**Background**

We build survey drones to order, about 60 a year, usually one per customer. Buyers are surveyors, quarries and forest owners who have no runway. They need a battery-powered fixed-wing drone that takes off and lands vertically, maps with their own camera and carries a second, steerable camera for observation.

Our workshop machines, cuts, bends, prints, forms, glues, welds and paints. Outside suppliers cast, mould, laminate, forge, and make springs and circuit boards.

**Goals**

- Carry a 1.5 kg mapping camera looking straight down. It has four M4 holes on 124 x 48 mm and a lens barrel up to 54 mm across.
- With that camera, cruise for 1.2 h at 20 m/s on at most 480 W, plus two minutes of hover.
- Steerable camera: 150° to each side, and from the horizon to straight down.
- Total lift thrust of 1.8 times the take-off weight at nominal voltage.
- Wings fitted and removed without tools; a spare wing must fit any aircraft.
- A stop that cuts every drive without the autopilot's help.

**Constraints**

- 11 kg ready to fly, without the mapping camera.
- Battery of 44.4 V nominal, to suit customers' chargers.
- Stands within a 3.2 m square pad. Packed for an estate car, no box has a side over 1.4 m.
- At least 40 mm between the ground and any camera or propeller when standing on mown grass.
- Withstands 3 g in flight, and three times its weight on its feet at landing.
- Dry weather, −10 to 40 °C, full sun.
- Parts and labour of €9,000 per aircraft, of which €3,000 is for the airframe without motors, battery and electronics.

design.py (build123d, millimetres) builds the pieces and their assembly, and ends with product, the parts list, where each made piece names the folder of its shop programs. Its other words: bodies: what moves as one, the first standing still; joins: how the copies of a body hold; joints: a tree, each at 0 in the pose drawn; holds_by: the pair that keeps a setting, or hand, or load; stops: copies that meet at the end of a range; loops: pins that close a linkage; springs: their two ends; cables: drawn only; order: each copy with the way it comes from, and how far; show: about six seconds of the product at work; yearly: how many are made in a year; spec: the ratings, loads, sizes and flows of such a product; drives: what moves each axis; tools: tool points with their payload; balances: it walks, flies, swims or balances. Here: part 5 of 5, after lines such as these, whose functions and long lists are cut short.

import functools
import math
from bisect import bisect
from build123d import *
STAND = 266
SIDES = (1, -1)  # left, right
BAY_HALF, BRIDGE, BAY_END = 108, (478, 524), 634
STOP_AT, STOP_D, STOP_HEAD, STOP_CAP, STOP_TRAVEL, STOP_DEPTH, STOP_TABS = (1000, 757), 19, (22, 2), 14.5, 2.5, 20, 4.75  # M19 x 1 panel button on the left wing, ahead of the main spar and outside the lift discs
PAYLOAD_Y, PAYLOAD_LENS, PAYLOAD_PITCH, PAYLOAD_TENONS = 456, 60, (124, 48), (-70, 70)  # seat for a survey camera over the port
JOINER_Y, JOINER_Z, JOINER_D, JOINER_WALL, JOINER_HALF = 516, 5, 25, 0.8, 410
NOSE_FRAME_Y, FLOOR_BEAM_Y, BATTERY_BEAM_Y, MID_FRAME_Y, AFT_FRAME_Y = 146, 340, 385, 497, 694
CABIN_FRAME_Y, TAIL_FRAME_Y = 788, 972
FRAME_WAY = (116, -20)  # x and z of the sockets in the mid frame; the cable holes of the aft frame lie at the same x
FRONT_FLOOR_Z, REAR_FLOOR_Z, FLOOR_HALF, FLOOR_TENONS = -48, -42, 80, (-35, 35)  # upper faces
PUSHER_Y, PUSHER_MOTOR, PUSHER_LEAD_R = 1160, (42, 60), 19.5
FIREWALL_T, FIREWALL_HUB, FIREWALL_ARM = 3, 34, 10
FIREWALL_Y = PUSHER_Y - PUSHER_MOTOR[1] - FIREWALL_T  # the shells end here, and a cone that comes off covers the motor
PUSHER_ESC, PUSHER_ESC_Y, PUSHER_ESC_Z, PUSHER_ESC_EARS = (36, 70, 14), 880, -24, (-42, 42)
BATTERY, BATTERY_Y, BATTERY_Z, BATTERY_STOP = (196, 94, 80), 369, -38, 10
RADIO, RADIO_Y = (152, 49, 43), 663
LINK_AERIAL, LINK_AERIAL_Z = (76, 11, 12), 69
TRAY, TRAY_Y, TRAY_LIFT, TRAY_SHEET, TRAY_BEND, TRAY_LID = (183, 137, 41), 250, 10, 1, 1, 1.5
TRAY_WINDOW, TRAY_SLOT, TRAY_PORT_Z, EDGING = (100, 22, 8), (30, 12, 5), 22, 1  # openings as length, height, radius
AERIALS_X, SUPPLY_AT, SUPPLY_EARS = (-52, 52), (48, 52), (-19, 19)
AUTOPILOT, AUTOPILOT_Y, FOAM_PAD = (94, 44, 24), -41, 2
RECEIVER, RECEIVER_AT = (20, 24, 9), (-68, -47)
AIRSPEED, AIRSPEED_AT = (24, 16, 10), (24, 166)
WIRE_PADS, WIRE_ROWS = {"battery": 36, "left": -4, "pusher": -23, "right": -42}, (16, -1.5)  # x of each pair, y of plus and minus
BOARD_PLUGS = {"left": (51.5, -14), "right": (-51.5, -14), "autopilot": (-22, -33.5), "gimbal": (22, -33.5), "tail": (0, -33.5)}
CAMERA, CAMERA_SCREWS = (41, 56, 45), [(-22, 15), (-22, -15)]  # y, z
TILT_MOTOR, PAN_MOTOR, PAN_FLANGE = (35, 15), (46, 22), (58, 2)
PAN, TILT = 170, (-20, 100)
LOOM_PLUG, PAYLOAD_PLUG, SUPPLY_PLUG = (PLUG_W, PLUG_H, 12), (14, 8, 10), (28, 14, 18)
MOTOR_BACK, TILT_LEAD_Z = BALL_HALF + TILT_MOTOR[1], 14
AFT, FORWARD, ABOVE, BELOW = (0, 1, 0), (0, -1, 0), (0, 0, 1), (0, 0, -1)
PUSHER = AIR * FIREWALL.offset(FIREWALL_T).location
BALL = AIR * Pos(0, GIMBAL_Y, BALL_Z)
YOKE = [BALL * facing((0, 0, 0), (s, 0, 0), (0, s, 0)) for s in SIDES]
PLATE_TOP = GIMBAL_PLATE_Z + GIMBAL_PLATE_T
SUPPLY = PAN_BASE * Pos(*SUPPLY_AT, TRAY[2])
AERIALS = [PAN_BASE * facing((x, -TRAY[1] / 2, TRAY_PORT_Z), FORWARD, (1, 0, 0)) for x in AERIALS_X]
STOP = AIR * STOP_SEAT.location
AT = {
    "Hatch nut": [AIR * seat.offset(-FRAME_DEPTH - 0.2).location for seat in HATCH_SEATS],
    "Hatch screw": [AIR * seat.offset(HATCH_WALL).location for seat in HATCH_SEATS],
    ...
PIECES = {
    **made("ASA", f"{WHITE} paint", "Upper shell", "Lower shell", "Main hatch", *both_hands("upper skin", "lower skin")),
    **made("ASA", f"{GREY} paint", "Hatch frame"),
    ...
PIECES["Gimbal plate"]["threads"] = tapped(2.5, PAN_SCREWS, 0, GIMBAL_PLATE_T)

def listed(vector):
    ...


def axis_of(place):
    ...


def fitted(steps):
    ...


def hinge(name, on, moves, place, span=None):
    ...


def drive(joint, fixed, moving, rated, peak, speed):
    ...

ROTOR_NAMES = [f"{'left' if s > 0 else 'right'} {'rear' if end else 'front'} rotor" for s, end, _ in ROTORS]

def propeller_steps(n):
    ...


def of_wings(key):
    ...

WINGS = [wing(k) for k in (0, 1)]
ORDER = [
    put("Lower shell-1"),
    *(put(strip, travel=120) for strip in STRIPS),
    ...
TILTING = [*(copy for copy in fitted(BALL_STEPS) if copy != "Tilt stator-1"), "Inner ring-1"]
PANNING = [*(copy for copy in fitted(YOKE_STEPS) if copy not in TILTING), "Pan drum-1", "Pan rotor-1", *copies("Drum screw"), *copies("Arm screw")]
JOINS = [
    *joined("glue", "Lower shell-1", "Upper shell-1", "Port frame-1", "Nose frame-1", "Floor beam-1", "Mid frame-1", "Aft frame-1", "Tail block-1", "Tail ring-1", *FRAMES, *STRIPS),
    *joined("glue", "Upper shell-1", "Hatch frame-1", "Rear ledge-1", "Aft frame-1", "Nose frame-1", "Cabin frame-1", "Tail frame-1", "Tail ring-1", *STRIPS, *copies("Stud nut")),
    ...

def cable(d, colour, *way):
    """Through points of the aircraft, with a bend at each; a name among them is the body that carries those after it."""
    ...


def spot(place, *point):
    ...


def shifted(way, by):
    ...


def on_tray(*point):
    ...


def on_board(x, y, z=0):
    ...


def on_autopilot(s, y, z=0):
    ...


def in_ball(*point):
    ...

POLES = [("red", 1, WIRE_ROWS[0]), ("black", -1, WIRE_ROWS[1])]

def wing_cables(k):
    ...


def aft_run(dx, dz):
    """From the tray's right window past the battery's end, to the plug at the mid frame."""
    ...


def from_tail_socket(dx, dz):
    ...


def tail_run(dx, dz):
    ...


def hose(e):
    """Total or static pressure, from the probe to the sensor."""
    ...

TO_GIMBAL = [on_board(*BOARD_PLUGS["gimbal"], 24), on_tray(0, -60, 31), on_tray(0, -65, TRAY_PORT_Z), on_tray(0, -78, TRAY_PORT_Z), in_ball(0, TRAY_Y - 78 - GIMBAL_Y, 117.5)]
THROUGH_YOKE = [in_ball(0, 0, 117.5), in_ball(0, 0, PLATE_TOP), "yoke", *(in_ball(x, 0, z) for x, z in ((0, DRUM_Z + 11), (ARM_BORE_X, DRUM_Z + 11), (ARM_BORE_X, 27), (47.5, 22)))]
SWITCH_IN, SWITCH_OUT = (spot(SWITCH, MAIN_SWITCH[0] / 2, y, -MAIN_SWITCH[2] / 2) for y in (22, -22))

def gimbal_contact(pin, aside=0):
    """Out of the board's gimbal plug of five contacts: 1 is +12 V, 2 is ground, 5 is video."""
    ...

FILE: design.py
def gimbal_cores(pin, colour, e):
    beside = Vector(1.1, 1.1, 0) * e
    return [
        cable(0.8, colour, *gimbal_contact(pin, -0.4), *shifted(TO_GIMBAL, (2.6 * e, 0, 0)), in_ball(2.6 * e, -17, 117.5), in_ball(2.6 * e, -17, PLATE_TOP + PAN_MOTOR[1])),
        cable(0.8, colour, *gimbal_contact(pin, 0.4), *shifted([*TO_GIMBAL, *THROUGH_YOKE], beside), in_ball(47.5, beside.Y, TILT_LEAD_Z), in_ball(MOTOR_BACK, beside.Y, TILT_LEAD_Z)),
    ]


# Rails, all from the battery through its plug and the main switch; main fuse, cell protection and thermistor are in the battery:
#   44.4 V, 171 A peak (4 x 36 + 24 + 3), 48 A in hover with the payload: battery and plug 180 A, switch 200 A, power board and its shunts, then
#     72 A through loom plug and root plug (80 A) to each wing, and 36 A through the boom's plug (40 A) to each 50 A lift controller, with three phases to its motor;
#     24 A through the loom plug at the mid frame to the 60 A pusher controller, with three phases to its motor.
#   12 V, 5 A, with its own fuse, 4.45 A drawn: pan 1.2 and tilt 1 with their drivers and encoders, camera 0.25, radio 0.83, tip lights 0.17, payload socket 1.
#   7.4 V, 5 A, with its own fuse, 4 A drawn: both servos, through loom plugs and root plugs.
#   5 V, 5 A, with its own fuse, 1.2 A drawn: autopilot, and from it receiver, airspeed sensor and satellite antennas.
# The autopilot commands the servos and controllers through the signal leads; a lift controller's lies in the cable that feeds it.
# The gimbal's bus and the payload's trigger run through the board to the autopilot, and the gimbal's video to the radio.
# The stop button on the left wing latches the main switch on, through root plug and loom plug. Pressed again, or unplugged, it cuts every drive, whatever the autopilot does.
# The heavy wires are soldered to the board and laced to the tray's posts; the tray comes out with its three loom plugs. The lacing isn't drawn
CABLES = [
    *(cable(7, colour, (76 + 6 * e, BATTERY_Y - BATTERY[1] / 2, 24), (76 + 6 * e, 268 - 6 * e, 24), (SUPPLY_AT[0] + 7 * e, 262 - 6 * e, 66), spot(SUPPLY, 7 * e, 0, 66), spot(SUPPLY, 7 * e, 0, 1.5 * SUPPLY_PLUG[2])) for colour, e, _ in POLES),
    cable(6, "red", spot(SUPPLY, 7, 0, -SUPPLY_PLUG[2] / 2), spot(SUPPLY, 7, -4, -18), SWITCH_IN + (18, 0, -2), SWITCH_IN),
    cable(6, "red", SWITCH_OUT, SWITCH_OUT + (32, 0, 0), on_board(WIRE_PADS["battery"] + 10, WIRE_ROWS[0] - 12, 24), on_board(WIRE_PADS["battery"], WIRE_ROWS[0], 12), on_board(WIRE_PADS["battery"], WIRE_ROWS[0])),
    cable(6, "black", spot(SUPPLY, -7, 0, -SUPPLY_PLUG[2] / 2), spot(SUPPLY, -7, -2, -17), on_board(WIRE_PADS["battery"] - 4, WIRE_ROWS[1], 14), on_board(WIRE_PADS["battery"], WIRE_ROWS[1])),
    *wing_cables(0),
    *wing_cables(1),
    *(cable(3.5, colour, on_board(WIRE_PADS["pusher"], y), on_board(WIRE_PADS["pusher"], y, 23), *aft_run(4 * e, 0)) for colour, e, y in POLES),
    *(cable(3.5, colour, *tail_run(4 * e, 0)) for colour, e, _ in POLES),
    cable(2, "white", on_autopilot(-1, 0), on_autopilot(-1, 0, 18), *aft_run(0, 5)),
    cable(2, "white", *tail_run(0, 5)),
    *(cable(3, colour, (x, PUSHER_ESC_Y + PUSHER_ESC[1] / 2 + 3, PUSHER_ESC_Z + 9), (x, TAIL_FRAME_Y - 25, PUSHER_ESC_Z + 9), (x / 3, FIREWALL_Y - 40, -PUSHER_LEAD_R), (x / 3, FIREWALL_Y + FIREWALL_T + 2, -PUSHER_LEAD_R)) for colour, x in (("red", -12), ("black", 0), ("yellow", 12))),
    cable(3, "grey", on_board(*BOARD_PLUGS["autopilot"]), on_board(*BOARD_PLUGS["autopilot"], 26), on_autopilot(-1, -13, 22), on_autopilot(-1, -13)),
    cable(2, "black", *gimbal_contact(5), *TO_GIMBAL, *THROUGH_YOKE, in_ball(50.5, 0, 13), in_ball(50.5, 0, 0), "ball", in_ball(CAMERA[0] / 2, 0, 0)),
    *(core for pin, (colour, e, _) in enumerate(POLES, 1) for core in gimbal_cores(pin, colour, -e)),
    cable(3, "black", on_board(*BOARD_PLUGS["tail"]), on_board(*BOARD_PLUGS["tail"], 16), on_tray(-10, 18, 24), *aft_run(0, -5)),
    cable(3, "black", *from_tail_socket(0, -5), (-FRAME_WAY[0], RADIO_Y, -20), (-RADIO[0] / 2, RADIO_Y, -20)),
    cable(2.5, "black", *from_tail_socket(12, 0), (-60, JOINER_Y + 24, -30), (60, JOINER_Y + 24, -30), *(spot(AT["Payload socket"][0], 0, 0, -PAYLOAD_PLUG[2] - out) for out in (24, 0))),
    cable(2, "grey", *shifted([on_autopilot(-1, 0), on_autopilot(-1, 0, 18)], (-5, 0, 0)), *aft_run(-5, 5)),
    cable(2, "grey", *from_tail_socket(-5, 5), (-FRAME_WAY[0] - 5, RADIO_Y + 10, -13), (-RADIO[0] / 2, RADIO_Y + 10, -13)),
    cable(2.5, "black", (RADIO[0] / 2, RADIO_Y, -12), (114, RADIO_Y, -12), (114, RADIO_Y - 30, 18), (114, BRIDGE[1], 26), (70, MID_FRAME_Y + 7, 48), (30, MID_FRAME_Y + 7, 48), (30, MID_FRAME_Y + 7, LINK_AERIAL_Z)),
    cable(2, "grey", on_autopilot(1, -13), on_autopilot(1, -13, 12), on_autopilot(1, 10, 26), on_autopilot(1, 10, 44), (*AIRSPEED_AT, 18), (*AIRSPEED_AT, FRONT_FLOOR_Z + AIRSPEED[2])),
    cable(2, "grey", on_tray(*RECEIVER_AT, TRAY_SHEET + RECEIVER[2]), on_tray(*RECEIVER_AT, 28), on_tray(-40, AUTOPILOT_Y - 13, 28), on_tray(-40, AUTOPILOT_Y - 13, TRAY_SHEET + FOAM_PAD + AUTOPILOT[2] / 2)),
    *(cable(1.2, "black", on_tray(RECEIVER_AT[0] + 6, RECEIVER_AT[1] - 6, TRAY_SHEET + RECEIVER[2]), on_tray(RECEIVER_AT[0] + 6, RECEIVER_AT[1] - 6, 31), on_tray(x, RECEIVER_AT[1] - 6, 31 + x / 26), on_tray(x, RECEIVER_AT[1] - 8, TRAY_PORT_Z), spot(place, 0, 0, -4)) for x, place in zip(AERIALS_X, AERIALS)),
    *(hose(e) for e in SIDES),
]


def rotors_at(degrees):
    return {name: degrees * hand for name, hand in zip(ROTOR_NAMES, (-1, 1, 1, -1))}


product = {
    "name": "Tailless VTOL survey aircraft",
    "yearly": 60,
    "pieces": PIECES,
    "bodies": {
        "body": ["Lower shell-1"],
        **WINGS[0]["bodies"],
        **WINGS[1]["bodies"],
        "pusher": ["Pusher motor bell-1", *fitted(propeller_steps(4))],
        "yoke": PANNING,
        "ball": TILTING,
    },
    "joins": JOINS,
    "joints": [
        *of_wings("joints"),
        hinge("pusher", "body", "pusher", PUSHER),
        hinge("pan", "body", "yoke", BALL * Pos(0, 0, PLATE_TOP), (-PAN, PAN)),
        hinge("tilt", "yoke", "ball", YOKE[0], TILT),
        {"name": "stop button", "type": "slide", "on": "left wing", "moves": "stop cap", "at": listed(STOP.position), "axis": listed(-axis_of(STOP)), "range": [0, STOP_TRAVEL], "holds_by": ["Stop button-1", "Stop cap-1"]},
    ],
    "loops": of_wings("loops"),
    "stops": of_wings("stops"),
    "springs": of_wings("springs"),
    "drives": [
        *of_wings("drives"),
        drive("pusher", "Pusher motor base-1", "Pusher motor bell-1", 0.8, 1.4, 36600),
        drive("pan", "Pan stator-1", "Pan rotor-1", 0.1, 0.15, 120),
        drive("tilt", "Tilt stator-1", "Tilt rotor-1", 0.06, 0.1, 120),
    ],
    # The payload sits over the port, and comes on top of the gimbal's own camera
    "tools": [{"on": "Battery floor-1", "at": [0, PAYLOAD_Y, STAND + BATTERY_Z], "payload_kg": 1.5}],
    "balances": True,
    "cables": CABLES,
    "order": ORDER,
    "show": [
        {"move": {**rotors_at(720), "tilt": 60}, "seconds": 1.5, "steady": True},
        {"move": {**rotors_at(1440), "pusher": 720, "left servo": 22, "right servo": -22, "pan": 120}, "seconds": 1.5, "steady": True},
        {"move": {"pusher": 1440, "left servo": -22, "right servo": 22, "pan": -120, "tilt": 90}, "seconds": 2, "steady": True},
        {"move": {"pusher": 2160, "left servo": 22, "right servo": 22, "pan": 0}, "seconds": 1.5, "steady": True},
        {"move": {**rotors_at(2160), "left servo": 0, "right servo": 0, "pan": 0, "tilt": 0}, "seconds": 1.5, "steady": True},
    ],
    "spec": {
        "size": [2748, None, None],
        "grams": 11000,
        "volts": 44.4,
        "watts": 480,
        "run_hours": 1.2,
        "loads": [*({"on": f"Lift motor base-{n + 1}", "newtons": 65, "way": ABOVE} for n in range(4)), {"on": "Pusher motor base-1", "newtons": 40, "way": FORWARD}],
    },
}
